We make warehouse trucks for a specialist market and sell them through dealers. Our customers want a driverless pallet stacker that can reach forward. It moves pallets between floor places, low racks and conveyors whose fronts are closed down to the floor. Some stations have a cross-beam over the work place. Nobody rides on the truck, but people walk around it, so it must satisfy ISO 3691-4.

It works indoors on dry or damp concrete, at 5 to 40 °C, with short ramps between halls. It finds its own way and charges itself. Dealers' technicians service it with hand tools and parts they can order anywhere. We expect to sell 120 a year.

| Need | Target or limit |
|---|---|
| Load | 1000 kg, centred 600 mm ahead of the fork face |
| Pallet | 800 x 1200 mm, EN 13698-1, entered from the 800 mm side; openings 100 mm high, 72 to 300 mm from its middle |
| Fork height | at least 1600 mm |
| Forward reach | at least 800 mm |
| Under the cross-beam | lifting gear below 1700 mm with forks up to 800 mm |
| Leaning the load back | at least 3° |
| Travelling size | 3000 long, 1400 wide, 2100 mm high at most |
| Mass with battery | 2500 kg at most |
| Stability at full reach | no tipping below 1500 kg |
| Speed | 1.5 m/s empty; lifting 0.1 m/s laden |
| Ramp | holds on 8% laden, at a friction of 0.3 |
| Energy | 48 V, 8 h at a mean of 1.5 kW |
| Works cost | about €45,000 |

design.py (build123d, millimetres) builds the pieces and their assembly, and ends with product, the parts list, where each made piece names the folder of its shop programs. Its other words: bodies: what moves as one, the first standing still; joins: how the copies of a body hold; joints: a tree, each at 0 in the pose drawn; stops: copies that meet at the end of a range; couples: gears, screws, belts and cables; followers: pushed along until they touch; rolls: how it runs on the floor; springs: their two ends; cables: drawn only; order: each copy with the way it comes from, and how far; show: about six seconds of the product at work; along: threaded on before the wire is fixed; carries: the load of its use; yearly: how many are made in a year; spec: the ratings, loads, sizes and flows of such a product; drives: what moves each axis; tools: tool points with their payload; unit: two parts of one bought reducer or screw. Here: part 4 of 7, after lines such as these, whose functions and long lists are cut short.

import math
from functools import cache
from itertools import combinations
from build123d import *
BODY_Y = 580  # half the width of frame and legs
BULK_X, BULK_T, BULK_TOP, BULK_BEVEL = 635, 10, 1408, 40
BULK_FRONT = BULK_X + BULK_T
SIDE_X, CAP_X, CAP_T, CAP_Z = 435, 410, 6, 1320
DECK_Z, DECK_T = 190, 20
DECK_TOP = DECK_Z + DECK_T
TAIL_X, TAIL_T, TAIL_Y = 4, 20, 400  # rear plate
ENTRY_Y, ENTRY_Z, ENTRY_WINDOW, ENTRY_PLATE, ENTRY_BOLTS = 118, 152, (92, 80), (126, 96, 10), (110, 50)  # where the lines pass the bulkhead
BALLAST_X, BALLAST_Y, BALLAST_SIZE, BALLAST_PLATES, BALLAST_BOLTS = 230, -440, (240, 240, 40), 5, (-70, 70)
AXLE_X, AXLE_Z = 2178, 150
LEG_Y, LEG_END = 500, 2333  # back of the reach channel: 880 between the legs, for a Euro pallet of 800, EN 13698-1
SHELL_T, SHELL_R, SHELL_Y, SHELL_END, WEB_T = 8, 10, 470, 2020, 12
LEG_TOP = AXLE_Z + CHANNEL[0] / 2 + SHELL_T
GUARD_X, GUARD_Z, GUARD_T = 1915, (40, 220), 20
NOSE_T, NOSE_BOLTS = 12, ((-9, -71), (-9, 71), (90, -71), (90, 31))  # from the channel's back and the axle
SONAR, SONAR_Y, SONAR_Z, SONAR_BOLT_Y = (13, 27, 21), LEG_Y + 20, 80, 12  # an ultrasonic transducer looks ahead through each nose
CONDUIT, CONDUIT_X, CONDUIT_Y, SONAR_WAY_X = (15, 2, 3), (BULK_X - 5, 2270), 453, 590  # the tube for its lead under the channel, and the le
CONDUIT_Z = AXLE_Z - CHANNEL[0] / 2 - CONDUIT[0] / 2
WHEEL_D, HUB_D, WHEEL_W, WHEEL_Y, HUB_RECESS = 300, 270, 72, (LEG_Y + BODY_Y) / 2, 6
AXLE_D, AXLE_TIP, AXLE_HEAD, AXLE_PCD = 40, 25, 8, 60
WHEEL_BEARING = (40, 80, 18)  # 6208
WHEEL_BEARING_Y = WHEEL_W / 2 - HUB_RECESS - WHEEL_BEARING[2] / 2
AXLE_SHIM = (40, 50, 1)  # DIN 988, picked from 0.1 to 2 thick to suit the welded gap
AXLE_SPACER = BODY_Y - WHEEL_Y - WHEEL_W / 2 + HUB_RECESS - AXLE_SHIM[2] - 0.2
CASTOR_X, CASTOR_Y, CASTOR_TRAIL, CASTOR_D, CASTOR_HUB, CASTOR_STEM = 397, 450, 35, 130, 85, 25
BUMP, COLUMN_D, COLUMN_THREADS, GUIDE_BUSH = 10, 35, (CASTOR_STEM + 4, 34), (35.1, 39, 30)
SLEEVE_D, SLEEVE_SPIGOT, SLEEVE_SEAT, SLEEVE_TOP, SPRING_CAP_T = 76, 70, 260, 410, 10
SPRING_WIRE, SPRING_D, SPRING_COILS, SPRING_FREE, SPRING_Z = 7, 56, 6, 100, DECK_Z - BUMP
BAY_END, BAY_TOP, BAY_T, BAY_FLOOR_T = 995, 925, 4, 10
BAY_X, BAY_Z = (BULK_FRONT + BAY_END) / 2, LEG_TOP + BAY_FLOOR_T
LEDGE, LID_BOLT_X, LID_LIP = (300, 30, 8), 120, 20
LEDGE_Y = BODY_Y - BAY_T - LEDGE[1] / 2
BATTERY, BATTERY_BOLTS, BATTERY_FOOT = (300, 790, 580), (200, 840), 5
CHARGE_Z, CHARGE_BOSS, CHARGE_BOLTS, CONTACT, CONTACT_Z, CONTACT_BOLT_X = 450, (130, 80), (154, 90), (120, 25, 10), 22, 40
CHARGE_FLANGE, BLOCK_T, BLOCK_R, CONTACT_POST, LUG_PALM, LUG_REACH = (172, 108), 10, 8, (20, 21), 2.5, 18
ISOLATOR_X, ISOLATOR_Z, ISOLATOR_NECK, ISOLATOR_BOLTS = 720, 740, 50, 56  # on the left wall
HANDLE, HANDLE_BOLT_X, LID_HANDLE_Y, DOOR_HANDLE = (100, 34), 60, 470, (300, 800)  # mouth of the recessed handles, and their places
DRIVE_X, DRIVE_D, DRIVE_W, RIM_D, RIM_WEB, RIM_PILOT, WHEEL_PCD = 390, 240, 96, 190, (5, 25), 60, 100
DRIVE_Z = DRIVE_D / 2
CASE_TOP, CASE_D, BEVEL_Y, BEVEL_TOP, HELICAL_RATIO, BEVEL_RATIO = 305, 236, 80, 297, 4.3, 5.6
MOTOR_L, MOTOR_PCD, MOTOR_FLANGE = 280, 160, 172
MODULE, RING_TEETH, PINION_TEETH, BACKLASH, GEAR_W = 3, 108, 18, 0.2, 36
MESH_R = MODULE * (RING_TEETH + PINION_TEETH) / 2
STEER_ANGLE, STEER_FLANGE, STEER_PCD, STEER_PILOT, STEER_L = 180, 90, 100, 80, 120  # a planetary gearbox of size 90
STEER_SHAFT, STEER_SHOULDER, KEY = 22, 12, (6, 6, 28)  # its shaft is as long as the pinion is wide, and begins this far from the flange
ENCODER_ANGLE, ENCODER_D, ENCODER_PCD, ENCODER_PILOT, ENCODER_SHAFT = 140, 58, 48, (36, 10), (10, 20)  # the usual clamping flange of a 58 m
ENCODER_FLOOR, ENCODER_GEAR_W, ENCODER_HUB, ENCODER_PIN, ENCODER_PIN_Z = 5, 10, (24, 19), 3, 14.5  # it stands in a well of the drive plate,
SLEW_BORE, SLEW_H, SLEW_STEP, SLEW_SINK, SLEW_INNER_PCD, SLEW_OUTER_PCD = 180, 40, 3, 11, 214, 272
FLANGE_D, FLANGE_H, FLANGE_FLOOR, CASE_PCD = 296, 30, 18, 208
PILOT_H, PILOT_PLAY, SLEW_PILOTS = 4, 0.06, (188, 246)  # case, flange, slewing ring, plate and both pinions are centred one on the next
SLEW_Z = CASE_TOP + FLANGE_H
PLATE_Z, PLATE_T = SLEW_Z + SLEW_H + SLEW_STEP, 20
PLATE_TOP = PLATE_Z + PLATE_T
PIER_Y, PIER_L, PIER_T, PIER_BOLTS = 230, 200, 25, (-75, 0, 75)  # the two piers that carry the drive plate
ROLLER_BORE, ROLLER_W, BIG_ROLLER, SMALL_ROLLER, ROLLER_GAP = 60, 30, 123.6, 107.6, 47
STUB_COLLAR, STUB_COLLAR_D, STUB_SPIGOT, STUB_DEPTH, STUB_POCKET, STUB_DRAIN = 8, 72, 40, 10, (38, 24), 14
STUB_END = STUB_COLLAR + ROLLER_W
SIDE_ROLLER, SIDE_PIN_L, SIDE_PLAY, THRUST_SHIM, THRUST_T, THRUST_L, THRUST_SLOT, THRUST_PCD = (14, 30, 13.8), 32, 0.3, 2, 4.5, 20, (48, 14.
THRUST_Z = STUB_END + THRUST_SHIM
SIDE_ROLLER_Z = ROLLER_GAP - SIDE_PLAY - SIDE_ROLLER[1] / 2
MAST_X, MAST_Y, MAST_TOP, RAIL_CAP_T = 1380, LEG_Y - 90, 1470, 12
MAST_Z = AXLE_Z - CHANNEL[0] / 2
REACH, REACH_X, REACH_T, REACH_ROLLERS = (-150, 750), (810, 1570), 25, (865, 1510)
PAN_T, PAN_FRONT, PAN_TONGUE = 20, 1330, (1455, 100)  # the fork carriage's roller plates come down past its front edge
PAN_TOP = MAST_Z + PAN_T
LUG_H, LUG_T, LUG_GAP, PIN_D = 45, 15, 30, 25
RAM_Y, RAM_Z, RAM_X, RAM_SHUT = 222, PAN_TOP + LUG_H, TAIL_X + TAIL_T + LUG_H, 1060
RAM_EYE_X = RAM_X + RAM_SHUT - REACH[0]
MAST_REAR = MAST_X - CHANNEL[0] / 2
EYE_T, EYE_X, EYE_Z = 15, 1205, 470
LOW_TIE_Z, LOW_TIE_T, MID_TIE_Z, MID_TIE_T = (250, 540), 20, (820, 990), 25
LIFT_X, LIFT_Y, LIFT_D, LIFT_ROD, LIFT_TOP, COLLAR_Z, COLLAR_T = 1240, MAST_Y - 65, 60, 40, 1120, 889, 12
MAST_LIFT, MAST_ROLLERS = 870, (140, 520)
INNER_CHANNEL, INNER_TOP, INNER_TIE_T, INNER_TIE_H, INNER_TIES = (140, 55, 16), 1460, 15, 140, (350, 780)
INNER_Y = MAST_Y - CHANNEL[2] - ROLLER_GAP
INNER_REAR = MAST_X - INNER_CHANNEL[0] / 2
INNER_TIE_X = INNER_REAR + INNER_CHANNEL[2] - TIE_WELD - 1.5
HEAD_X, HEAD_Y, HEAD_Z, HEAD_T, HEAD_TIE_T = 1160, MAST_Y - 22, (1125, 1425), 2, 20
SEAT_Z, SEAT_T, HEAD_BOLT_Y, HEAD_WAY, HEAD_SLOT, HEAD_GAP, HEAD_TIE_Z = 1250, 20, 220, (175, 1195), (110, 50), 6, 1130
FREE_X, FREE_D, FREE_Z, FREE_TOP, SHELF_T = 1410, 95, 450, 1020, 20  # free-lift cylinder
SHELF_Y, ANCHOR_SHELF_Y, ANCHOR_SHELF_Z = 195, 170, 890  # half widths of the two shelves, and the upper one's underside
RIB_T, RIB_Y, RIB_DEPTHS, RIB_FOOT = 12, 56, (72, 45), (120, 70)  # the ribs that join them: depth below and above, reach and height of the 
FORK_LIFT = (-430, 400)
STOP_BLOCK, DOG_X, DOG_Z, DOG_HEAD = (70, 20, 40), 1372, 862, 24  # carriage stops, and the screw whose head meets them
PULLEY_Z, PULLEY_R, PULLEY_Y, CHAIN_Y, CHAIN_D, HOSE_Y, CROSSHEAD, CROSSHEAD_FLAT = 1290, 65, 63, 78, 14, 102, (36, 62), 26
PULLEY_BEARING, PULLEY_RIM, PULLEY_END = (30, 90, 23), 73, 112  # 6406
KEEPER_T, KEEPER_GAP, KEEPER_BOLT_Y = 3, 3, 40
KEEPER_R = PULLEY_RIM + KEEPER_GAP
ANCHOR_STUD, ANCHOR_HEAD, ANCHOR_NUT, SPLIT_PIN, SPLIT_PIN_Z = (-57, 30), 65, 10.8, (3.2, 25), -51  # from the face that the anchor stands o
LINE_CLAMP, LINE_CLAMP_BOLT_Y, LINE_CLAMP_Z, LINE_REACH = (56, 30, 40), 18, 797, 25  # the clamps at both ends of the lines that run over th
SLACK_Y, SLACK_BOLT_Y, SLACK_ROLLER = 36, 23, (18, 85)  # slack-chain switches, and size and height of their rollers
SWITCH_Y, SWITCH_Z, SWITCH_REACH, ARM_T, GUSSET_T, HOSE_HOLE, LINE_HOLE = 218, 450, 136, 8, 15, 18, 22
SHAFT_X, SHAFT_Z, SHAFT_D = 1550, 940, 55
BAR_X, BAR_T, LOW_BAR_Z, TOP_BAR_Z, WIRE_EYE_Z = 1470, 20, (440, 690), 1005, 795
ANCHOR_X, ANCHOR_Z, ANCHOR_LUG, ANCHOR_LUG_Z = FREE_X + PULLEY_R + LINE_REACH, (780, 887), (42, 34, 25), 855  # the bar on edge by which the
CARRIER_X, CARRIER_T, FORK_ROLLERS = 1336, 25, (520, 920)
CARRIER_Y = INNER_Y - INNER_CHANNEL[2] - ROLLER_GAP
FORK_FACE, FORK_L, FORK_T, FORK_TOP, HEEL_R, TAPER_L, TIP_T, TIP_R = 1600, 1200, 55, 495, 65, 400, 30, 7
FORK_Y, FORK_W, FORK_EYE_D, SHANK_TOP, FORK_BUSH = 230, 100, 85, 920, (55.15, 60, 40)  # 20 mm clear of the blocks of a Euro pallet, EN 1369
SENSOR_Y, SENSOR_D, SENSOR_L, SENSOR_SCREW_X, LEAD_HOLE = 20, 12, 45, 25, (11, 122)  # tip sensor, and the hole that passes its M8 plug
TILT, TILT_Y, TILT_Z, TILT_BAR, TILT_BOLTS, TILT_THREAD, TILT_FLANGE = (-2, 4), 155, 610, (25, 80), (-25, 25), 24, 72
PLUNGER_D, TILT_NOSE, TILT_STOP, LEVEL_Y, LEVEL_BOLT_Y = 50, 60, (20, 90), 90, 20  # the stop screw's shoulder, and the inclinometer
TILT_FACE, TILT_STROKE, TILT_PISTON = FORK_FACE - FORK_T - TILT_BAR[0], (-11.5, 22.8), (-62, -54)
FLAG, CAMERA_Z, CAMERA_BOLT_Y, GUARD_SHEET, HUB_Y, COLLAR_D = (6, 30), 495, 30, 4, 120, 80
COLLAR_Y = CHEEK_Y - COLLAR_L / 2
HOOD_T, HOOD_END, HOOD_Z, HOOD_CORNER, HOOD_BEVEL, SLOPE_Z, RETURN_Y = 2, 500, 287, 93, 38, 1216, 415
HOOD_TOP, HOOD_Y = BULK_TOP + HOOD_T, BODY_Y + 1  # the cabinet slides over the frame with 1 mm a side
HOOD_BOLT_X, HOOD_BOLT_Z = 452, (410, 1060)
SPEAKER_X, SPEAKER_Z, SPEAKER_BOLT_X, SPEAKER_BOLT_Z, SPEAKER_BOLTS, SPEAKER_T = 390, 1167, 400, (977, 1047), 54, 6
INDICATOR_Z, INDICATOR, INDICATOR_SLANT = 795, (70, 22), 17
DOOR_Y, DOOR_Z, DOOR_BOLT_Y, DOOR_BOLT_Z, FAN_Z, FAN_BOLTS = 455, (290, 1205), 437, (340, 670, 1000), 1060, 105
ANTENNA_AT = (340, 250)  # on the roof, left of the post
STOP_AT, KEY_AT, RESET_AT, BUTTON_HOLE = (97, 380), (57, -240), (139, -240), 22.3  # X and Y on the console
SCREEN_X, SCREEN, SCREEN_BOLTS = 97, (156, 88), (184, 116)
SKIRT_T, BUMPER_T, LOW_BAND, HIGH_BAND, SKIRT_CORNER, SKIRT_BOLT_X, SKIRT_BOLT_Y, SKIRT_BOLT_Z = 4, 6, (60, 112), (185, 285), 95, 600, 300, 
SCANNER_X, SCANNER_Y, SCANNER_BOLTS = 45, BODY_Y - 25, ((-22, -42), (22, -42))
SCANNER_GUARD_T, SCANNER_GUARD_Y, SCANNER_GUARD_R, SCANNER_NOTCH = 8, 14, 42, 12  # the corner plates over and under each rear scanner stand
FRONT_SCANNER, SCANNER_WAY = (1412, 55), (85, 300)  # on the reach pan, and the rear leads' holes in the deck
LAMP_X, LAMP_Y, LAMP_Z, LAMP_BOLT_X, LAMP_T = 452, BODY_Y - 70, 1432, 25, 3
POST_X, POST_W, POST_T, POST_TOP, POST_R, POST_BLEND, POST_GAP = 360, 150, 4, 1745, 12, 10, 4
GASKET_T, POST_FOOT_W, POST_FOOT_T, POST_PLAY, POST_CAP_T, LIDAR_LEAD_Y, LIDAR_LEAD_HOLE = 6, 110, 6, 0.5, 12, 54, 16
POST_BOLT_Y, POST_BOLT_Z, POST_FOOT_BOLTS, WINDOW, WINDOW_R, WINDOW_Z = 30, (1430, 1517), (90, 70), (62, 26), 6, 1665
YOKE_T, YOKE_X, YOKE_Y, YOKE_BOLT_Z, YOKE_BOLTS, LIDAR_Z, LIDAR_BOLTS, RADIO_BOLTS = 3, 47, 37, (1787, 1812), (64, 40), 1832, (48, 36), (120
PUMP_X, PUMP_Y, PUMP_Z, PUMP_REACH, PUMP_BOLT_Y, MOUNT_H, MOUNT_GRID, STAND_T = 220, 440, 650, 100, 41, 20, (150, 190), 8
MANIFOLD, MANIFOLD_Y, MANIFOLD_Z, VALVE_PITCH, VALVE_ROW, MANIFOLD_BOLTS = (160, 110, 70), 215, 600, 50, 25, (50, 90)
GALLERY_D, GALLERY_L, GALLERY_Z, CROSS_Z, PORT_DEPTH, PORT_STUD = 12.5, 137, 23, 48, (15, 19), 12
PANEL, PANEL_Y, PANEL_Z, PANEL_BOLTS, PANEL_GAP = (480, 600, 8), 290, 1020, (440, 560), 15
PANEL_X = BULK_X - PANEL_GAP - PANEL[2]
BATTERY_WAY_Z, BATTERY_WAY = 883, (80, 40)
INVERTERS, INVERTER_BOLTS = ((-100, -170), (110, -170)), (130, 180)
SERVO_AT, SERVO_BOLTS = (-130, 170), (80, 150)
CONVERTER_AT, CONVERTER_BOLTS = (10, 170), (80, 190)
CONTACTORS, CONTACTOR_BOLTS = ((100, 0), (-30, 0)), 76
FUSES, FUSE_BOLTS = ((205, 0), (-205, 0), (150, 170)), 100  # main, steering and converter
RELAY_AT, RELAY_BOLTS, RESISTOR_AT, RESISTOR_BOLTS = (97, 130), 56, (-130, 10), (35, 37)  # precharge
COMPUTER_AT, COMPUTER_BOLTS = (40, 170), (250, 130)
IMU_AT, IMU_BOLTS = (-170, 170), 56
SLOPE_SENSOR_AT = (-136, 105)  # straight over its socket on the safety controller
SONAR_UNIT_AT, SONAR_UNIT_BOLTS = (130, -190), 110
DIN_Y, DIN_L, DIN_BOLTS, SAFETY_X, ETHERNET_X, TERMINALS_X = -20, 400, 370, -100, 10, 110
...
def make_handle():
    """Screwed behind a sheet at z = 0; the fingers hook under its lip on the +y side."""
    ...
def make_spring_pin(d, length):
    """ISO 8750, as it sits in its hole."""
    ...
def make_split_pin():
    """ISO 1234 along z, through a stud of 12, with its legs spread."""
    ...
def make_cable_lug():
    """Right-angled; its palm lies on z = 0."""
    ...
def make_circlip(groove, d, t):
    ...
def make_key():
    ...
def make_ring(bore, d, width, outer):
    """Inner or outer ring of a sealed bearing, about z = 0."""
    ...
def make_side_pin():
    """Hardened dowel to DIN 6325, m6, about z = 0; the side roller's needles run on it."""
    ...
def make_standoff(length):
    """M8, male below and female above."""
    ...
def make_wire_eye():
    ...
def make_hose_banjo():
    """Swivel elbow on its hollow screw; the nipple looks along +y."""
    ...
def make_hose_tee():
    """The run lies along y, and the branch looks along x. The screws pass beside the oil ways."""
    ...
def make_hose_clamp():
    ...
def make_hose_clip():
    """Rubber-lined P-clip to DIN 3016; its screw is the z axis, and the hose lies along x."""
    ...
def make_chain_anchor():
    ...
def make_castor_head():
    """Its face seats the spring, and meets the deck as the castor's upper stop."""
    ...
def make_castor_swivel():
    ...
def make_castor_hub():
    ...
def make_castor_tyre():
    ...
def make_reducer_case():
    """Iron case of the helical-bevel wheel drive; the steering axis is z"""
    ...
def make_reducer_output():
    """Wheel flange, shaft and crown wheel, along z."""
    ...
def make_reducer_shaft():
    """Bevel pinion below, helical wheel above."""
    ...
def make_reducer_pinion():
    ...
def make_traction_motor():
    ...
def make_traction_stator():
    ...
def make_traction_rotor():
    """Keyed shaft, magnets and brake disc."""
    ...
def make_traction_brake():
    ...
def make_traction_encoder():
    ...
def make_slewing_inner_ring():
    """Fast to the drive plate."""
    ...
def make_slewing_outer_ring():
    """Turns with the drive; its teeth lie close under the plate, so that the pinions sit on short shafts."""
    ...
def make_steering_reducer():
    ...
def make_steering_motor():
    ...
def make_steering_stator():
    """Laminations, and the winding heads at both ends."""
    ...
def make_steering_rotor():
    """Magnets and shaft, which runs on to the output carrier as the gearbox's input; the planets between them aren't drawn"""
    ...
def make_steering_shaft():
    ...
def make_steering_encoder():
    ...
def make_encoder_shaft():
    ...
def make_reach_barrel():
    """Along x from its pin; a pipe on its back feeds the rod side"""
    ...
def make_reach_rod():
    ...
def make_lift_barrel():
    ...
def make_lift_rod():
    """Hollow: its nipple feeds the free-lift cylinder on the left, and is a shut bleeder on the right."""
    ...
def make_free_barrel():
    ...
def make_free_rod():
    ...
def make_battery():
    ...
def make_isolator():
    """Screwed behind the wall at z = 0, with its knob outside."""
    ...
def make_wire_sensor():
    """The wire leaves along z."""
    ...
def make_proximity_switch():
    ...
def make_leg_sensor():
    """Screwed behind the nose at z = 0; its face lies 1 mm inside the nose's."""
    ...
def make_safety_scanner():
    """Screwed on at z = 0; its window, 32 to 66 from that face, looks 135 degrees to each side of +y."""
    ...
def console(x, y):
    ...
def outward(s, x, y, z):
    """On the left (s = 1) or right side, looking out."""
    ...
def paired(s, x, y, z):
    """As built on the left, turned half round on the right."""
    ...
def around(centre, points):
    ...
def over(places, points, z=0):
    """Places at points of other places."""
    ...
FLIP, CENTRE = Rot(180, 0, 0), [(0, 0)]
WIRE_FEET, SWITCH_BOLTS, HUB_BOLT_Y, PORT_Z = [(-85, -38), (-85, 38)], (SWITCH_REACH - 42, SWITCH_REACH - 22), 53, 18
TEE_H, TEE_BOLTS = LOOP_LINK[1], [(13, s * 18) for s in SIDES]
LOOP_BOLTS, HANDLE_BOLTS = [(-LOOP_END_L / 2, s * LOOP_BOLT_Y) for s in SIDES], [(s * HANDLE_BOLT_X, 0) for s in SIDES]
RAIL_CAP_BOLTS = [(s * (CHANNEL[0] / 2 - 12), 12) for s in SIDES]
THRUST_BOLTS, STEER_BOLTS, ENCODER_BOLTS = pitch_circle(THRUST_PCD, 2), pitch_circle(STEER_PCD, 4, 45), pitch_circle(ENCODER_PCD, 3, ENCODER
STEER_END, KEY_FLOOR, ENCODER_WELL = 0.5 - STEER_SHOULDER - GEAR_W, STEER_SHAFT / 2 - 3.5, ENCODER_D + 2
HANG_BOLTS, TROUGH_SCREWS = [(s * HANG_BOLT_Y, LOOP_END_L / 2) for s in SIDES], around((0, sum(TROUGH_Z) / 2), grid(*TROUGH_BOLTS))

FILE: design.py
LINE_CLAMP_BOLTS, CLIP_R = [(s * LINE_CLAMP_BOLT_Y, 0) for s in SIDES], 9.5
LINE_CLAMP_SCREWS = [s * HOSE_Y + y for s in SIDES for y, _ in LINE_CLAMP_BOLTS]
SLACK_BOLTS, SLACK_PLUGS = [(0, s * SLACK_BOLT_Y) for s in SIDES], [(-7, 0), (7, 0)]
SONAR_BOLTS, SONAR_LEAD, SONAR_PLUGS = [(s * SONAR_BOLT_Y, 0) for s in SIDES], (0, -SONAR[1] / 2 - 4, -6.5), dict(zip(("left", "output", "right", "supply"), grid(40, 40)))
DECK_WAYS = [(x, s * y) for x, y in (SCANNER_WAY, (SONAR_WAY_X, CONDUIT_Y)) for s in SIDES]
RELAY_PLUGS, RESISTOR_PLUGS, BURST_VALVE_L = [(10, -10), (-10, -10), (0, 10)], [(-24, 0), (24, 0)], 22
RAM_PORTS, PUMP_PORTS, TILT_PORT, SCANNER_PLUG, ISOLATOR_POLES = (70, 110), (-30, 30), (0, PLUNGER_D / 2 + 7 + BURST_VALVE_L, -68), (0, -70, -17), [(-18, 0), (18, 0)]
BATTERY_POLES, BATTERY_DATA = [(-60, 14), (-60, -14), (70, 300), (-70, 300)], (-60, -80)
PLATE_BOLTS = [(x, s * PIER_Y) for s in SIDES for x in PIER_BOLTS]
PLATE_BORES = [(centre, d + PILOT_PLAY) for centre, d in (((0, 0), SLEW_PILOTS[0]), (polar(MESH_R, STEER_ANGLE), STEER_PILOT), (polar(MESH_R, ENCODER_ANGLE), ENCODER_PILOT[0]))]
MOUNTS = around((PUMP_X, PUMP_Y), grid(*MOUNT_GRID))
UNIT_BOLTS = grid(106, 106)
VALVES = [(k * VALVE_PITCH, s * VALVE_ROW) for s in SIDES for k in (-1, 0, 1)]
PORTS = [((-MANIFOLD[0] / 2, VALVE_ROW, GALLERY_Z), AFT), ((-MANIFOLD[0] / 2, -VALVE_ROW, GALLERY_Z), AFT), ((MANIFOLD[0] / 2, VALVE_ROW, GALLERY_Z), FORE),
         *[((k * VALVE_PITCH, -MANIFOLD[1] / 2, CROSS_Z), RIGHT) for k in (-1, 0, 1)]]
SENSOR_PORT = ((VALVE_PITCH, MANIFOLD[1] / 2, CROSS_Z), LEFT)
INVERTER_SCREWS = [p for at in INVERTERS for p in around(at, grid(*INVERTER_BOLTS))]
POWER_SCREWS = [*around(SERVO_AT, grid(*SERVO_BOLTS)), *around(CONVERTER_AT, grid(*CONVERTER_BOLTS)), *[(x, y + s * FUSE_BOLTS / 2) for x, y in FUSES for s in SIDES],
                *[(x + s * CONTACTOR_BOLTS / 2, y) for x, y in CONTACTORS for s in SIDES], *around(RELAY_AT, [(0, s * RELAY_BOLTS / 2) for s in SIDES])]
RESISTOR_SCREWS = around(RESISTOR_AT, grid(*RESISTOR_BOLTS))
DIN_SCREWS = [(s * DIN_BOLTS / 2, DIN_Y) for s in SIDES]
CONTROL_SCREWS = [*around(COMPUTER_AT, grid(*COMPUTER_BOLTS)), *[(x + s * span / 2, y) for (x, y), span in ((IMU_AT, IMU_BOLTS), (SLOPE_SENSOR_AT, IMU_BOLTS), (SONAR_UNIT_AT, SONAR_UNIT_BOLTS)) for s in SIDES]]
BOARD_SCREWS = around(BOARD_AT, grid(*BOARD_BOLTS))
INVERTER_STUDS = {"plus": (25, 55), "minus": (-25, 55), "U": (-40, -55), "V": (0, -55), "W": (40, -55)}
INVERTER_PLUGS = dict(zip(("brake", "encoder", "torque off", "bus out", "bus in"), [(x, 0) for x in range(-56, 57, 28)]))
SERVO_PLUGS = dict(zip(("supply", "motor", "bus in", "feedback", "torque off"), grid(50, 80) + CENTRE))
COMPUTER_PLUGS = dict(zip(("inertial sensor", "battery", "drive bus", "left speaker", "right speaker", "valve bus", "ethernet", "supply"), [(x, -55) for x in range(-91, 92, 26)]))
HUB_PLUGS = dict(zip(("camera", "uplink", "inclinometer", "right tip", "left tip"), range(-36, 37, 18)))
MODULE_DEPTH, CONVERTER_PLUGS = 85, [(0, -68), (0, 68), (30, 68)]
SAFETY_PLUGS = dict(zip(("contactor 1", "contactor 2", "steering torque off", "left stop", "reset", "right stop", "left indicator", "right indicator",
                         "left scanner", "steering angle", "wheel speed", "height switch", "front scanner", "height wire", "reach wire", "right scanner",
                         "traction torque off", "pump torque off", "lift pressure", "valve rail", "supply", "ethernet", "slack chains", "leg sensors", "precharge", "slope"),
                        [(x, y) for y in (35, 0, -35) for x in range(-63, 64, 18)] + [(-63, 17.5), (-36, 17.5)]))
ETHERNET_PLUGS = [(x, y) for y in (39, 13, -13, -39) for x in (-12, 12)]
TERMINAL_PLUGS = [(x, y) for y in (25, -25) for x in range(-40, 41, 20)]
BOARD_PLUGS, BOARD_FEED, BOARD_BUS = [(x, -34) for x in range(-50, 51, 20)], (-45, 34), (40, 34)

AXIS, BAY, POST = Pos(DRIVE_X, 0, 0), Pos(BAY_X, 0, BAY_Z), Pos(POST_X, 0, 0)
DRIVE_HUB = facing((DRIVE_X, 0, DRIVE_Z), LEFT)
STEERING, ENCODER = [AXIS * Pos(*polar(MESH_R, a), z) for a, z in ((STEER_ANGLE, PLATE_TOP), (ENCODER_ANGLE, PLATE_Z + ENCODER_FLOOR))]
SERVO = STEERING * Pos(0, 0, STEER_L)
STEER_PHASE, ENCODER_PHASE = [Rot(0, 0, a + 180 / PINION_TEETH) for a in (STEER_ANGLE, ENCODER_ANGLE)]
STEER_PINION = STEERING * STEER_PHASE * Pos(0, 0, -STEER_SHOULDER - GEAR_W)
ENCODER_PINION = ENCODER * ENCODER_PHASE * Pos(0, 0, ENCODER_HUB[1] - ENCODER_PILOT[1] - ENCODER_SHAFT[1]) * FLIP
COLUMNS = [Pos(CASTOR_X, s * CASTOR_Y, 0) for s in SIDES]
CASTORS = over(COLUMNS, CENTRE, DECK_Z)
CASTOR_HUBS = [outward(s, CASTOR_X - CASTOR_TRAIL, CASTOR_Y, CASTOR_D / 2) for s in SIDES]
LOAD_WHEELS = [outward(s, AXLE_X, WHEEL_Y, AXLE_Z) for s in SIDES]

AXLES = [outward(s, AXLE_X, BODY_Y + GUARD_T, AXLE_Z) for s in SIDES]
SCANNERS = [Pos(SCANNER_X, s * SCANNER_Y, DECK_Z) * Rot(0, 0, 90 - 45 * s) for s in SIDES] + [Pos(*FRONT_SCANNER, PAN_TOP) * Rot(0, 0, 90) * FLIP]
ROLLERS = [outward(s, x, y, z) * Rot(0, 0, turn) for x, y, z, turn in  # turned so that the side roller runs along the track
           [*[(x, MAST_Y + REACH_T, AXLE_Z, 90) for x in REACH_ROLLERS], *[(MAST_X, INNER_Y, z, 0) for z in MAST_ROLLERS], *[(MAST_X, CARRIER_Y, z, 0) for z in FORK_ROLLERS]] for s in SIDES]
SIDE_ROLLERS = [place * facing((0, 0, SIDE_ROLLER_Z), FORE) for place in ROLLERS]
LEG_SENSORS = [facing((LEG_END, s * SONAR_Y, SONAR_Z), FORE) for s in SIDES]
SCANNER_GUARDS = [Pos(TAIL_X - t, s * (BODY_Y + t), z) * Rot(90 - 90 * s, 0, 0)
                  for t, z in ((BUMPER_T, LOW_BAND[1] - SCANNER_GUARD_T / 2), (SKIRT_T, HIGH_BAND[0] + SCANNER_NOTCH + SCANNER_GUARD_T / 2)) for s in SIDES]
RAILS = [paired(-s, MAST_X, -MAST_Y, 0) for s in SIDES]
PINS = [facing((x, RAM_Y - LUG_GAP / 2 - LUG_T, RAM_Z), RIGHT) for x in (RAM_X, RAM_EYE_X)]
LIFTS = [Pos(LIFT_X, s * LIFT_Y, PAN_TOP) * Rot(0, 0, -90) for s in SIDES]
LIFT_RODS = [paired(s, LIFT_X, LIFT_Y, PAN_TOP) for s in SIDES]
FREE_LIFT = Pos(FREE_X, 0, FREE_Z) * Rot(0, 0, 180)
CYLINDER_PORTS = [place * facing((0, 3 - d / 2, PORT_Z), RIGHT) for place, d in zip((*LIFTS, FREE_LIFT), (LIFT_D, LIFT_D, FREE_D))]
PULLEYS = [outward(s, FREE_X, 0, PULLEY_Z) for s in SIDES]
KEEPER_FEET = [Pos(FREE_X, s * KEEPER_BOLT_Y, PULLEY_Z + CROSSHEAD_FLAT) for s in SIDES]
ANCHOR_SHELF_TOP = ANCHOR_SHELF_Z + SHELF_T
ANCHORS = [Pos(FREE_X + side * PULLEY_R, s * CHAIN_Y, z) for side, z in ((-1, ANCHOR_SHELF_TOP), (1, ANCHOR_LUG_Z + ANCHOR_LUG[2])) for s in SIDES]
SPLIT_PINS = [place * facing((0, 0, SPLIT_PIN_Z), way) for place, way in zip(ANCHORS, (FORE, FORE, AFT, AFT))]
LEAD_CLAMPS, TILT_CLAMPS = [[facing((x, s * HOSE_Y, LINE_CLAMP_Z), way) for x, way in ((INNER_TIE_X, FORE), (ANCHOR_X, AFT))] for s in SIDES]
SLACK_SWITCHES = [paired(s, FREE_X - PULLEY_R, SLACK_Y, ANCHOR_SHELF_TOP) for s in SIDES]
HANG_BRACKETS = [facing((HANG_BASE, s * HANG_R, z), AFT) for s, z in zip(SIDES, HANG_ENDS)]
HOSE_CLIPS = [facing((MAST_REAR - LOW_TIE_T, y, CROSSOVER_Z + CLIP_REACH), AFT) for y in CLIPS_Y]
ENTRY = facing((BULK_FRONT, ENTRY_Y, ENTRY_Z), FORE)
LOOP_BRACKETS = [Pos(LOOP_ENDS[0], LOOP_Y, LEG_TOP) * FLIP, Pos(LOOP_ENDS[1], LOOP_Y, PAN_TOP)]
FORKS = [Pos(SHAFT_X, s * FORK_Y, SHAFT_Z) for s in SIDES]
FORK_EYES = [outward(s, SHAFT_X, FORK_Y, SHAFT_Z) for s in SIDES]
COLLARS = [outward(s, SHAFT_X, COLLAR_Y, SHAFT_Z) for s in SIDES]
TIP_SENSORS = [facing((FORK_FACE + FORK_L, s * FORK_Y + SENSOR_Y, FORK_TOP - TIP_T / 2), FORE) for s in SIDES]
INCLINOMETER = facing((TILT_FACE + TILT_BAR[0], LEVEL_Y, TILT_Z), FORE)
TILTS = [facing((BAR_X, s * TILT_Y, TILT_Z), FORE) for s in SIDES]
TEES = [Pos(*PAN_TEE, PAN_TOP), Location(Plane((ANCHOR_X + BAR_T, 0, TILT_TEE_Z), DOWN, FORE))]
HOSE_CLAMP = facing((HANG_BASE, CLAMP_Y, CLAMP_Z), AFT)
WIRE_SENSORS = [facing((BULK_FRONT, *REACH_WIRE), FORE), Pos(*LIFT_WIRE, PAN_TOP)]
DOG = facing((DOG_X, CARRIER_Y - CARRIER_T, DOG_Z), RIGHT)
CARRIAGE_STOPS = [Pos(x, CARRIER_Y - CARRIER_T - 13, DOG_Z + z) for x, z in ((INNER_TIE_X, FORK_LIFT[0] - DOG_HEAD / 2 - STOP_BLOCK[2]), (INNER_REAR, FORK_LIFT[1] + DOG_HEAD / 2))]
SWITCH_ARM = Pos(INNER_TIE_X, SWITCH_Y, SWITCH_Z)
CAMERA, HUB = facing((BAR_X + BAR_T + GUARD_SHEET, 0, CAMERA_Z), FORE), facing((BAR_X + BAR_T, HUB_Y, CAMERA_Z), FORE)
CHARGER, ISOLATOR = outward(1, BAY_X, BODY_Y, CHARGE_Z), outward(1, ISOLATOR_X, BODY_Y - BAY_T, ISOLATOR_Z)
LUGS = [CHARGER * FLIP * paired(s, 0, CONTACT_Z, CONTACT_POST[1] - BLOCK_T) for s in SIDES]
HANDLES = [paired(s, BAY_X, LID_HANDLE_Y, BAY_TOP - BAY_T) for s in SIDES] + [facing((TAIL_X - HOOD_T, s * DOOR_HANDLE[0], DOOR_HANDLE[1]), AFT) for s in SIDES]
ANTENNA = Pos(*ANTENNA_AT, HOOD_TOP)
PUMP, VALVE_BLOCK = Pos(PUMP_X, PUMP_Y, PUMP_Z), facing((BULK_X, MANIFOLD_Y, MANIFOLD_Z), AFT)
POWER, CONTROL = [facing((PANEL_X, s * PANEL_Y, PANEL_Z), AFT) for s in SIDES]
BUTTONS = [console(STOP_AT[0], STOP_AT[1]), console(STOP_AT[0], -STOP_AT[1]), console(*KEY_AT), console(*RESET_AT)]
INDICATORS = [Location(Plane((TAIL_X + 43, s * (HOOD_Y - HOOD_CORNER + 43), INDICATOR_Z), (1, s, math.sqrt(2) * math.tan(math.radians(INDICATOR_SLANT))), (-1, s, 0))) for s in SIDES]
SPEAKERS = [Location(Plane((SPEAKER_X, s * HOOD_Y, SPEAKER_Z), (s, 0, 0), (0, -s, 0))) for s in SIDES]
LAMP_FEET = [paired(s, LAMP_X, LAMP_Y, HOOD_TOP) for s in SIDES]
LAMPS = [paired(s, LAMP_X, HOOD_Y + HOOD_T + 2, LAMP_Z) for s in SIDES]
LOCK_NUTS = [*[place * facing((s * LAMP_BOLT_X, -LAMP_T, 0), RIGHT) for place in LAMPS for s in SIDES], *[outward(s, POST_X, YOKE_Y - YOKE_T, z) * FLIP for s in SIDES for z in YOKE_BOLT_Z]]

# Screws: their standard, and the places of their heads. Those in wheels, drive, rollers, cylinders and forks go in with medium thread locker
SCREWS = {
    "Axle screw": ("ISO7380 M8x25", over(AXLES, pitch_circle(AXLE_PCD, 4, 45), AXLE_HEAD)),
    "Nose screw": ("ISO7380 M8x25", [facing((LEG_END + NOSE_T, s * (LEG_Y + y), AXLE_Z + z), FORE) for s in SIDES for y, z in NOSE_BOLTS]),
    "Leg sensor screw": ("ISO4762 M3x10", over([place * FLIP for place in LEG_SENSORS], SONAR_BOLTS, 3)),
    "Scanner screw": ("ISO4762 M5x30", over(SCANNERS, SCANNER_BOLTS, DECK_T)),
    "Ballast screw": ("ISO4762 M16x220", [Pos(BALLAST_X + x, BALLAST_Y, DECK_TOP + BALLAST_PLATES * BALLAST_SIZE[2]) for x in BALLAST_BOLTS]),
    "Plate screw": ("ISO4762 M12x40", over([AXIS], PLATE_BOLTS, PLATE_TOP)),
    "Spring screw": ("ISO4762 M12x40", over(COLUMNS, CENTRE, SLEEVE_TOP + SPRING_CAP_T)),
    "Wheel screw": ("ISO4762 M12x45", over([DRIVE_HUB * FLIP], pitch_circle(WHEEL_PCD, 6), -RIM_WEB[0])),
    "Flange screw": ("ISO4762 M10x35", over([AXIS], pitch_circle(CASE_PCD, 8, 22.5), CASE_TOP + FLANGE_FLOOR)),
    "Ring screw": ("ISO4762 M10x50", over([AXIS], pitch_circle(SLEW_OUTER_PCD, 8, 22.5), SLEW_Z + SLEW_H - SLEW_SINK)),
    "Slewing screw": ("ISO4762 M10x40", over([AXIS], pitch_circle(SLEW_INNER_PCD, 8, 22.5), PLATE_TOP)),
    "Motor screw": ("ISO4762 M6x25", over([AXIS], pitch_circle(MOTOR_PCD, 4, 45), CASE_TOP + 12)),
    "Steering screw": ("ISO4762 M6x25", over([STEERING], STEER_BOLTS, 10)),
    "Pinion screw": ("ISO4762 M8x20", over([STEER_PINION * FLIP], CENTRE, 4)),
    "Encoder screw": ("ISO10642 M4x12", [ENCODER * facing((x, y, -ENCODER_FLOOR), DOWN) for x, y in ENCODER_BOLTS]),
    "Thrust screw": ("ISO10642 M5x16", over(ROLLERS, THRUST_BOLTS, THRUST_Z + THRUST_T)),
    "Entry screw": ("ISO4762 M5x20", over([ENTRY], grid(*ENTRY_BOLTS), ENTRY_PLATE[2])),
    "Energy chain screw": ("ISO4762 M6x14", over(LOOP_BRACKETS, LOOP_BOLTS, 6)),
    "Mast chain screw": ("ISO4762 M8x16", over(HANG_BRACKETS, HANG_BOLTS, HANG_FOOT)),
    "Trough screw": ("ISO4762 M6x16", [facing((HANG_BASE - TROUGH_T, y, z), AFT) for y, z in TROUGH_SCREWS]),
    "Clip screw": ("ISO4762 M6x14", over(HOSE_CLIPS, CENTRE, 2)),
    "Line clamp screw": ("ISO4762 M6x50", over([place for pair in zip(LEAD_CLAMPS, TILT_CLAMPS) for place in pair], LINE_CLAMP_BOLTS, LINE_CLAMP[2])),
    "Keeper screw": ("ISO7380 M8x12", over(KEEPER_FEET, CENTRE, KEEPER_R + KEEPER_T - CROSSHEAD_FLAT)),
    "Slack switch screw": ("ISO4762 M4x12", over(SLACK_SWITCHES, SLACK_BOLTS, 4)),
    "Rail cap screw": ("ISO10642 M8x25", over(RAILS, RAIL_CAP_BOLTS, MAST_TOP)),
    "Barrel screw": ("ISO4762 M12x35", over([place * FLIP for place in (*LIFTS, FREE_LIFT)], CENTRE, PAN_T)),
    "Rod screw": ("ISO4762 M12x40", over(LIFTS, CENTRE, SEAT_Z + SEAT_T - PAN_TOP)),
    "Crosshead screw": ("ISO4762 M16x80", [Pos(FREE_X, 0, PULLEY_Z + CROSSHEAD_FLAT)]),
    "Stop screw": ("ISO4762 M16x25", [DOG]),
    "Head screw": ("ISO7380 M6x12", [*[facing((HEAD_X, s * HEAD_BOLT_Y, SEAT_Z + SEAT_T / 2), AFT) for s in SIDES], *[Pos(INNER_REAR - HEAD_TIE_T / 2, s * HEAD_BOLT_Y, HEAD_Z[1]) for s in SIDES]]),
    "Switch screw": ("ISO4762 M5x25", over([SWITCH_ARM], [(x, 0) for x in SWITCH_BOLTS], 16)),
    "Sensor screw": ("ISO4762 M5x12", over([*WIRE_SENSORS], WIRE_FEET, 4)),
    "Tee screw": ("ISO4762 M6x40", over(TEES, TEE_BOLTS, TEE_H)),
    "Tilt screw": ("ISO4762 M8x30", over([place * FLIP for place in TILTS], grid(TILT_FLANGE, TILT_FLANGE), 14)),
    "Camera screw": ("ISO4762 M5x35", over([CAMERA * FLIP], [(s * CAMERA_BOLT_Y, 0) for s in SIDES], BAR_T + GUARD_SHEET)),
    "Hub screw": ("ISO4762 M5x12", over([HUB], [(s * HUB_BOLT_Y, 0) for s in SIDES], 4)),
    "Fork screw": ("ISO4762 M12x45", [facing((TILT_FACE, s * FORK_Y + y, TILT_Z), AFT) for s in SIDES for y in TILT_BOLTS]),
    "Inclinometer screw": ("ISO4762 M5x35", over([INCLINOMETER * FLIP], [(s * LEVEL_BOLT_Y, 0) for s in SIDES], TILT_BAR[0])),
    "Tip set screw": ("ISO4026 M5x8", [place * facing((0, SENSOR_D / 2 - 0.05 + 8, -SENSOR_SCREW_X), LEFT) for place in TIP_SENSORS]),
    "Cover screw": ("ISO10642 M4x12", [place * facing(point, LEFT) for place in FORKS for point in cover_bolts(FORK_W / 2)]),
    "Battery screw": ("ISO4762 M10x16", over([BAY], grid(*BATTERY_BOLTS), BATTERY_FOOT)),
    "Lid screw": ("ISO7380 M5x12", over([BAY], grid(2 * LID_BOLT_X, 2 * LEDGE_Y), BAY_TOP - BAY_Z)),
    "Block screw": ("ISO7380 M4x14", over([CHARGER], grid(*CHARGE_BOLTS), BLOCK_T)),
    "Contact screw": ("ISO4762 M8x30", over([CHARGER * FLIP], grid(2 * CONTACT_BOLT_X, 2 * CONTACT_Z), BLOCK_T + 1.6)),
    "Lug screw": ("ISO4762 M8x35", over(LUGS, CENTRE, LUG_PALM + 2)),
    "Isolator screw": ("ISO7380 M5x12", over([ISOLATOR], grid(ISOLATOR_BOLTS, ISOLATOR_BOLTS), BAY_T)),
    "Handle screw": ("ISO7380 M4x10", over(HANDLES[:2], HANDLE_BOLTS, BAY_T) + over(HANDLES[2:], HANDLE_BOLTS, HOOD_T)),
    "Stand screw": ("ISO4762 M8x16", over([Pos()], MOUNTS, DECK_TOP + MOUNT_H + STAND_T)),
    "Pump screw": ("ISO4762 M10x25", [PUMP * facing((PUMP_REACH + STAND_T, s * PUMP_BOLT_Y, 0), FORE) for s in SIDES]),
    "Power unit screw": ("ISO4762 M8x90", over([PUMP], UNIT_BOLTS, 43)),
    "Clamp screw": ("ISO4762 M6x40", over([HOSE_CLAMP], CLAMP_BOLTS, 26)),
    "Manifold screw": ("ISO4762 M8x80", over([VALVE_BLOCK], grid(*MANIFOLD_BOLTS), MANIFOLD[2])),
    "Panel screw": ("ISO4762 M8x16", over([POWER, CONTROL], grid(*PANEL_BOLTS))),
    "Inverter screw": ("ISO4762 M6x16", over([POWER], INVERTER_SCREWS, 8)),
    "Power screw": ("ISO4762 M5x12", over([POWER], POWER_SCREWS, 4)),
    "Resistor screw": ("ISO4762 M4x10", over([POWER], RESISTOR_SCREWS, 4)),
    "Control screw": ("ISO4762 M5x12", over([CONTROL], CONTROL_SCREWS, 4)),
    "Rail screw": ("ISO4762 M5x8", over([CONTROL], DIN_SCREWS, 1)),
    "Board screw": ("ISO4762 M3x8", over([CONTROL], BOARD_SCREWS, BOARD_GAP + BOARD[2])),
    **{name: (designation, [place for s in SIDES for place in (outward(s, SKIRT_BOLT_X, BODY_Y + t, z), facing((TAIL_X - t, s * SKIRT_BOLT_Y, z), AFT))])
       for name, designation, t, z in (("Bumper screw", "ISO7380 M8x16", BUMPER_T, SKIRT_BOLT_Z[0]), ("Skirt screw", "ISO7380 M8x12", SKIRT_T, SKIRT_BOLT_Z[1]))},
    "Cabinet screw": ("ISO7380 M6x12", [outward(s, HOOD_BOLT_X, HOOD_Y + HOOD_T, z) for s in SIDES for z in HOOD_BOLT_Z]),
    "Speaker screw": ("ISO7380 M4x8", over(SPEAKERS, grid(SPEAKER_BOLTS, SPEAKER_BOLTS), SPEAKER_T + 3)),
    "Speaker plate screw": ("ISO7380 M5x8", [outward(s, SPEAKER_BOLT_X, HOOD_Y + HOOD_T, z) for s in SIDES for z in SPEAKER_BOLT_Z]),
    "Screen screw": ("ISO7380 M4x10", over([console(SCREEN_X, 0)], grid(*SCREEN_BOLTS))),
    "Door screw": ("ISO7380 M6x10", [facing((0, s * DOOR_BOLT_Y, z), AFT) for s in SIDES for z in DOOR_BOLT_Z]),
    "Fan screw": ("ISO7380 M4x12", over([facing((0, 0, FAN_Z), AFT)], grid(FAN_BOLTS, FAN_BOLTS))),
    "Bracket screw": ("ISO7380 M6x12", over(LAMP_FEET, [(s * LAMP_BOLT_X, 0) for s in SIDES], LAMP_T)),
    "Post foot screw": ("ISO4762 M6x14", over([POST], grid(*POST_FOOT_BOLTS), HOOD_TOP + POST_FOOT_T)),
    "Post screw": ("ISO7380 M6x10", [facing((POST_X + u * POST_W / 2, s * POST_BOLT_Y, z), (u, 0, 0)) for u in SIDES for s in SIDES for z in POST_BOLT_Z]),
    "Radio screw": ("ISO7380 M5x20", over([POST], grid(*RADIO_BOLTS), POST_TOP)),
    "Yoke screw": ("ISO7380 M5x8", over([POST], grid(*YOKE_BOLTS), POST_TOP + YOKE_T)),
    "Yoke pivot screw": ("ISO7380 M5x16", [outward(s, POST_X, YOKE_Y + YOKE_T, z) for s in SIDES for z in YOKE_BOLT_Z]),
    "Lidar screw": ("ISO4762 M3x8", over([POST * Pos(0, 0, LIDAR_Z) * FLIP], grid(*LIDAR_BOLTS), YOKE_T)),
}


def at(places, piece):
    return [place * piece for place in places]


def screws(name):
    designation, places = SCREWS[name]
    return at(places, make_screw(designation))


if __name__ == "__main__":
    wheel_bearings = [place * Pos(0, 0, s * WHEEL_BEARING_Y) for place in LOAD_WHEELS for s in SIDES]
    roller_seats = over(ROLLERS, CENTRE, STUB_COLLAR + ROLLER_W / 2)
    pulley_seats = over(PULLEYS, CENTRE, CHAIN_Y)
    lug_y = [RAM_Y + s * (LUG_GAP + LUG_T) / 2 for s in SIDES]
    assembly = Compound(children=[
        Pos(BULK_X, 0, 0) * make_bulkhead(),  # Bulkhead-1
        *at([Pos(SIDE_X, s * (BODY_Y - BULK_T / 2), 0) for s in SIDES], make_bulkhead_side()),  # Bulkhead side
        Pos(BULK_X, 0, BULK_TOP) * make_bulkhead_cap(),  # Bulkhead cap-1
        Pos(DRIVE_X, 0, DECK_Z) * make_deck(),  # Deck-1
        Pos(TAIL_X, 0, 0) * make_rear_plate(),  # Rear plate-1
        *at([Location(Plane((RAM_X, y, RAM_Z), UP, LEFT)) for y in lug_y] + [facing((RAM_EYE_X, y, RAM_Z), RIGHT) for y in lug_y], make_clevis_lug()),  # Clevis lug
        *at([Location(Plane((BULK_FRONT, s * LEG_Y, AXLE_Z), (0, 0, s), FORE)) for s in SIDES], make_reach_channel()),  # Reach channel
        *at([facing((CONDUIT_X[0], s * CONDUIT_Y, CONDUIT_Z), FORE) for s in SIDES], make_lead_conduit()),  # Lead conduit
        *at([facing((x, s * CONDUIT_Y, CONDUIT_Z), way) for s in SIDES for x, way in zip(CONDUIT_X, (AFT, FORE))], make_conduit_bush()),  # Conduit bush
        *at([Pos(BULK_FRONT, s * BODY_Y, AXLE_Z) * Rot(90 - 90 * s, 0, 0) for s in SIDES], make_leg_shell()),  # Leg shell
        *at([Pos(SHELL_END, s * BODY_Y, AXLE_Z) * Rot(90 - 90 * s, 0, 0) for s in SIDES], make_leg_web()),  # Leg web
        *at([Pos(AXLE_X, s * (BODY_Y + GUARD_T / 2), AXLE_Z) for s in SIDES], make_wheel_plate()),  # Wheel plate
        *at([paired(s, LEG_END + NOSE_T / 2, LEG_Y, AXLE_Z) for s in SIDES], make_leg_nose()),  # Leg nose
        *at(LEG_SENSORS, make_leg_sensor()),  # Leg sensor
        *at(LOAD_WHEELS, make_load_wheel()),  # Load wheel
        *at(LOAD_WHEELS, make_load_tyre()),  # Load tyre
        *at(AXLES, make_load_axle()),  # Load axle
        *at(wheel_bearings, make_ring(*WHEEL_BEARING, False)),  # Wheel bearing inner
        *at(wheel_bearings, make_ring(*WHEEL_BEARING, True)),  # Wheel bearing outer
        *at(LOAD_WHEELS, make_bearing_spacer()),  # Bearing spacer
        *at([place * Pos(0, 0, s * (WHEEL_W / 2 - HUB_RECESS + AXLE_SHIM[2] + AXLE_SPACER / 2)) for place in LOAD_WHEELS for s in SIDES], make_axle_spacer()),  # Axle spacer
        *at([place * Pos(0, 0, s * (WHEEL_W / 2 - HUB_RECESS + AXLE_SHIM[2] / 2)) for place in LOAD_WHEELS for s in SIDES], sleeve(*AXLE_SHIM, 0)),  # Axle shim
        *at(COLUMNS, make_guide_sleeve()),  # Guide sleeve
        *at([place * Pos(0, 0, z) for place in COLUMNS for z in (SLEEVE_SEAT + GUIDE_BUSH[2] / 2, SLEEVE_TOP - GUIDE_BUSH[2] / 2)], sleeve(*GUIDE_BUSH)),  # Guide bush
        *at(over(COLUMNS, CENTRE, SPRING_Z), make_guide_column()),  # Guide column
        *at(over(COLUMNS, CENTRE, SPRING_Z), make_castor_spring()),  # Castor spring
        *at(over(COLUMNS, CENTRE, SLEEVE_TOP + SPRING_CAP_T / 2), make_spring_cap()),  # Spring cap
        *at(CASTORS, make_castor_head()),  # Castor head
        *at(CASTORS, make_castor_swivel()),  # Castor swivel
        *at(CASTOR_HUBS, make_castor_hub()),  # Castor hub
        *at([place * Pos(0, 0, s * 24) for place in CASTOR_HUBS for s in SIDES], make_castor_tyre()),  # Castor tyre
        *at(SCANNERS, make_safety_scanner()),  # Safety scanner
        *at(over([Pos()], DECK_WAYS, DECK_TOP), make_grommet(HOSE_HOLE, DECK_T, 12)),  # Deck grommet
        *at([Pos(BALLAST_X, BALLAST_Y, DECK_TOP + k * BALLAST_SIZE[2]) for k in range(BALLAST_PLATES)], make_ballast()),  # Ballast

        Pos(BAY_X, 0, LEG_TOP) * make_bay_floor(),  # Bay floor-1
        BAY * make_bay_wall(),  # Bay wall-1
        *at([Pos(BAY_X, s * LEDGE_Y, BAY_TOP - BAY_T) for s in SIDES], make_lid_ledge()),  # Lid ledge
        Pos(BAY_X, 0, BAY_TOP - BAY_T) * make_bay_lid(),  # Bay lid-1
        *at(HANDLES, make_handle()),  # Handle
        BAY * make_battery(),  # Battery-1
        ISOLATOR * make_isolator(),  # Isolator-1
        facing((BULK_X, 0, BATTERY_WAY_Z), AFT) * make_slot_grommet(*BATTERY_WAY, BULK_T),  # Battery grommet-1
        CHARGER * make_contact_block(),  # Contact block-1

        *at(over([CHARGER * FLIP], grid(2 * CONTACT_BOLT_X, 2 * CONTACT_Z), BLOCK_T), make_washer()),  # Contact washer
        *at(over([CHARGER], [(0, s * CONTACT_Z) for s in SIDES], BLOCK_T), make_charging_contact()),  # Charging contact
        *at(over(LUGS, CENTRE, -CONTACT_POST[1] / 2), make_contact_post()),  # Contact post
        *at(LUGS, make_cable_lug()),  # Cable lug
        *at(over(LUGS, CENTRE, LUG_PALM + 1), sleeve(8.4, 18, 2, 0)),  # Lug washer

        *at([Pos(DRIVE_X, s * PIER_Y, DECK_TOP) for s in SIDES], make_drive_pier()),  # Drive pier
        Pos(DRIVE_X, 0, PLATE_Z) * make_drive_plate(),  # Drive plate-1
        Pos(DRIVE_X, 0, SLEW_Z) * make_slewing_outer_ring(),  # Slewing outer ring-1
        Pos(DRIVE_X, 0, SLEW_Z) * make_slewing_inner_ring(),  # Slewing inner ring-1
        Pos(DRIVE_X, 0, CASE_TOP) * make_drive_flange(),  # Drive flange-1
        AXIS * make_reducer_case(),  # Reducer case-1
        AXIS * make_reducer_pinion(),  # Reducer pinion-1
        Pos(DRIVE_X, BEVEL_Y, 0) * make_reducer_shaft(),  # Reducer shaft-1
        DRIVE_HUB * make_reducer_output(),  # Reducer output-1
        DRIVE_HUB * make_drive_rim(),  # Drive rim-1
        DRIVE_HUB * make_drive_tyre(),  # Drive tyre-1
        Pos(DRIVE_X, 0, CASE_TOP) * make_traction_motor(),  # Traction motor-1
        Pos(DRIVE_X, 0, CASE_TOP) * make_traction_stator(),  # Traction stator-1
        Pos(DRIVE_X, 0, CASE_TOP) * make_traction_rotor(),  # Traction rotor-1
        Pos(DRIVE_X, 0, CASE_TOP + MOTOR_L) * make_traction_brake(),  # Traction brake-1
        Pos(DRIVE_X, 0, CASE_TOP + MOTOR_L + 50) * make_traction_encoder(),  # Traction encoder-1
        STEERING * make_steering_reducer(),  # Steering reducer-1
        SERVO * make_steering_motor(),  # Steering motor-1
        SERVO * make_steering_stator(),  # Steering stator-1
        SERVO * make_steering_rotor(),  # Steering rotor-1
        STEERING * STEER_PHASE * make_steering_shaft(),  # Steering shaft-1
        STEER_PINION * Pos(KEY_FLOOR, 0, GEAR_W / 2) * make_key(),  # Steering key-1
        STEER_PINION * make_steering_pinion(),  # Steering pinion-1
        STEER_PINION * Pos(0, 0, -2) * make_pinion_washer(),  # Pinion washer-1
        ENCODER * make_steering_encoder(),  # Steering encoder-1
        ENCODER * ENCODER_PHASE * make_encoder_shaft(),  # Encoder shaft-1
        ENCODER_PINION * make_encoder_pinion(),  # Encoder pinion-1
        ENCODER_PINION * facing((0, 0, ENCODER_PIN_Z), FORE) * make_spring_pin(ENCODER_PIN, ENCODER_HUB[0]),  # Encoder pin-1

        Pos(RAM_X, RAM_Y, RAM_Z) * make_reach_barrel(),  # Reach barrel-1
        Pos(RAM_EYE_X, RAM_Y, RAM_Z) * make_reach_rod(),  # Reach rod-1
        *at(PINS, make_clevis_pin()),  # Clevis pin
        *at(over(PINS, CENTRE, -LUG_GAP - 2 * LUG_T - 1.65), make_circlip(23.9, 31, 1.2)),  # Pin circlip
        *at([Pos(MAST_X, s * (MAST_Y + REACH_T / 2), AXLE_Z) for s in SIDES], make_reach_side()),  # Reach side
        Pos(LIFT_X, 0, MAST_Z) * make_reach_pan(),  # Reach pan-1
        *at(ROLLERS, make_roller_stub()),  # Roller stub
        *at(roller_seats[:8], make_ring(ROLLER_BORE, BIG_ROLLER, ROLLER_W, False)),  # Big roller inner
        *at(roller_seats[:8], make_ring(ROLLER_BORE, BIG_ROLLER, ROLLER_W, True)),  # Big roller
        *at(roller_seats[8:], make_ring(ROLLER_BORE, SMALL_ROLLER, ROLLER_W, False)),  # Small roller inner
        *at(roller_seats[8:], make_ring(ROLLER_BORE, SMALL_ROLLER, ROLLER_W, True)),  # Small roller
        *at(over(ROLLERS, CENTRE, STUB_END), make_thrust_shim()),  # Thrust shim
        *at(over(ROLLERS, CENTRE, THRUST_Z), make_thrust_cap()),  # Thrust cap
        *at(SIDE_ROLLERS, sleeve(SIDE_ROLLER[0] + 0.05, *SIDE_ROLLER[1:])),  # Side roller
        *at(SIDE_ROLLERS, make_side_pin()),  # Side pin
        *at(WIRE_SENSORS, make_wire_sensor()),  # Wire sensor
        *at([facing((WIRE_EYE_X, MAST_Y, REACH_WIRE[1]), RIGHT) * Rot(0, 0, 90), facing((LIFT_WIRE[0], CARRIER_T - CARRIER_Y, WIRE_EYE_Z), LEFT)], make_wire_eye()),  # Wire eye
        TEES[0] * make_hose_tee(),  # Lift tee-1
        TEES[1] * make_hose_tee(),  # Tilt tee-1
        ENTRY * make_bulkhead_entry(),  # Bulkhead entry-1
        LOOP_BRACKETS[0] * make_energy_chain_end(-1),  # Energy chain fixed end-1
        LOOP_BRACKETS[1] * make_energy_chain_end(1),  # Energy chain moving end-1

        *at(over(RAILS, CENTRE, MAST_Z), make_outer_rail()),  # Outer rail
        *at(over(RAILS, CENTRE, MAST_TOP - RAIL_CAP_T), make_rail_cap()),  # Rail cap
        *at([Pos(MAST_REAR, s * (MAST_Y - EYE_T / 2), 0) for s in SIDES], make_mast_eye()),  # Mast eye
        Pos(MAST_REAR, 0, sum(LOW_TIE_Z) / 2) * make_lower_tie(),  # Lower tie-1
        Pos(MAST_REAR, 0, sum(MID_TIE_Z) / 2) * make_middle_tie(),  # Middle tie-1
        *at([Pos(LIFT_X, s * LIFT_Y, COLLAR_Z) for s in SIDES], make_cylinder_collar()),  # Cylinder collar
        HOSE_CLAMP * make_hose_clamp(),  # Hose clamp-1
        *at(HOSE_CLIPS, make_hose_clip()),  # Hose clip
        Pos(HANG_BASE, 0, 0) * make_chain_trough(),  # Chain trough-1
        *at([facing((HANG_BASE + TROUGH_SPACER / 2, y, z), AFT) for y, z in TROUGH_SCREWS[::2]], sleeve(6.4, 16, TROUGH_SPACER, 0)),  # Trough spacer
        HANG_BRACKETS[0] * make_mast_chain_end(),  # Mast chain fixed end-1
        HANG_BRACKETS[1] * make_mast_chain_end(),  # Mast chain moving end-1
        *at(over(HANG_BRACKETS[1:], HANG_BOLTS, -HANG_STANDOFF), make_standoff(HANG_STANDOFF)),  # Chain standoff
        *at(LIFTS, make_lift_barrel()),  # Lift barrel
        *at(LIFT_RODS, make_lift_rod()),  # Lift rod
        *at([paired(-s, MAST_X, -INNER_Y, MAST_Z) for s in SIDES], make_inner_rail()),  # Inner rail
        *at([Pos(INNER_TIE_X, 0, z) for z in INNER_TIES], make_inner_tie()),  # Inner tie
        *at([Pos(INNER_TIE_X, s * RIB_Y, 0) for s in SIDES], make_mast_rib()),  # Mast rib
        Pos(FREE_X, 0, FREE_Z) * make_cylinder_shelf(),  # Cylinder shelf-1
        *at([Pos(INNER_REAR - HEAD_TIE_T, s * (LIFT_Y - 45), SEAT_Z + SEAT_T) * Rot(0, 0, 180) for s in SIDES], make_gusset()),  # Gusset
        Pos(FREE_X, 0, ANCHOR_SHELF_Z) * make_anchor_shelf(),  # Anchor shelf-1
        Pos(INNER_REAR, 0, 0) * make_head_tie(),  # Head tie-1
        Pos(LIFT_X, 0, SEAT_Z) * make_head_seat(),  # Head seat-1
        Pos(HEAD_X + HEAD_T, 0, 0) * make_head_cover(),  # Head cover-1
        *at(CARRIAGE_STOPS, make_carriage_stop()),  # Carriage stop
        SWITCH_ARM * make_switch_arm(),  # Switch arm-1
        SWITCH_ARM * make_proximity_switch(),  # Proximity switch-1
        FREE_LIFT * make_free_barrel(),  # Free barrel-1
        FREE_LIFT * make_free_rod(),  # Free rod-1
        CYLINDER_PORTS[2] * make_hose_banjo(),  # Hose banjo-1
        PULLEYS[0] * make_crosshead(),  # Crosshead-1
        *at(over(PULLEYS, CENTRE, PULLEY_Y), make_chain_pulley()),  # Chain pulley
        *at(pulley_seats, make_ring(*PULLEY_BEARING, False)),  # Pulley bearing inner
        *at(pulley_seats, make_ring(*PULLEY_BEARING, True)),  # Pulley bearing outer
        *at(over(pulley_seats, CENTRE, PULLEY_BEARING[2] / 2 + 0.15), make_circlip(28.6, 38, 1.5)),  # Pulley circlip
        *at(KEEPER_FEET, make_standoff(KEEPER_R - CROSSHEAD_FLAT)),  # Keeper standoff
        Pos(FREE_X, 0, PULLEY_Z) * make_pulley_keeper(),  # Pulley keeper-1
        *at(ANCHORS, make_chain_anchor()),  # Chain anchor
        *at([place * Pos(0, 0, z) for place, t in zip(ANCHORS, 2 * [SHELF_T] + 2 * [ANCHOR_LUG[2]]) for z in (0, -t - ANCHOR_NUT, -t - 2 * ANCHOR_NUT)], make_nut(12, 18, ANCHOR_NUT)),  # Anchor nut
        *at(SPLIT_PINS, make_split_pin()),  # Split pin
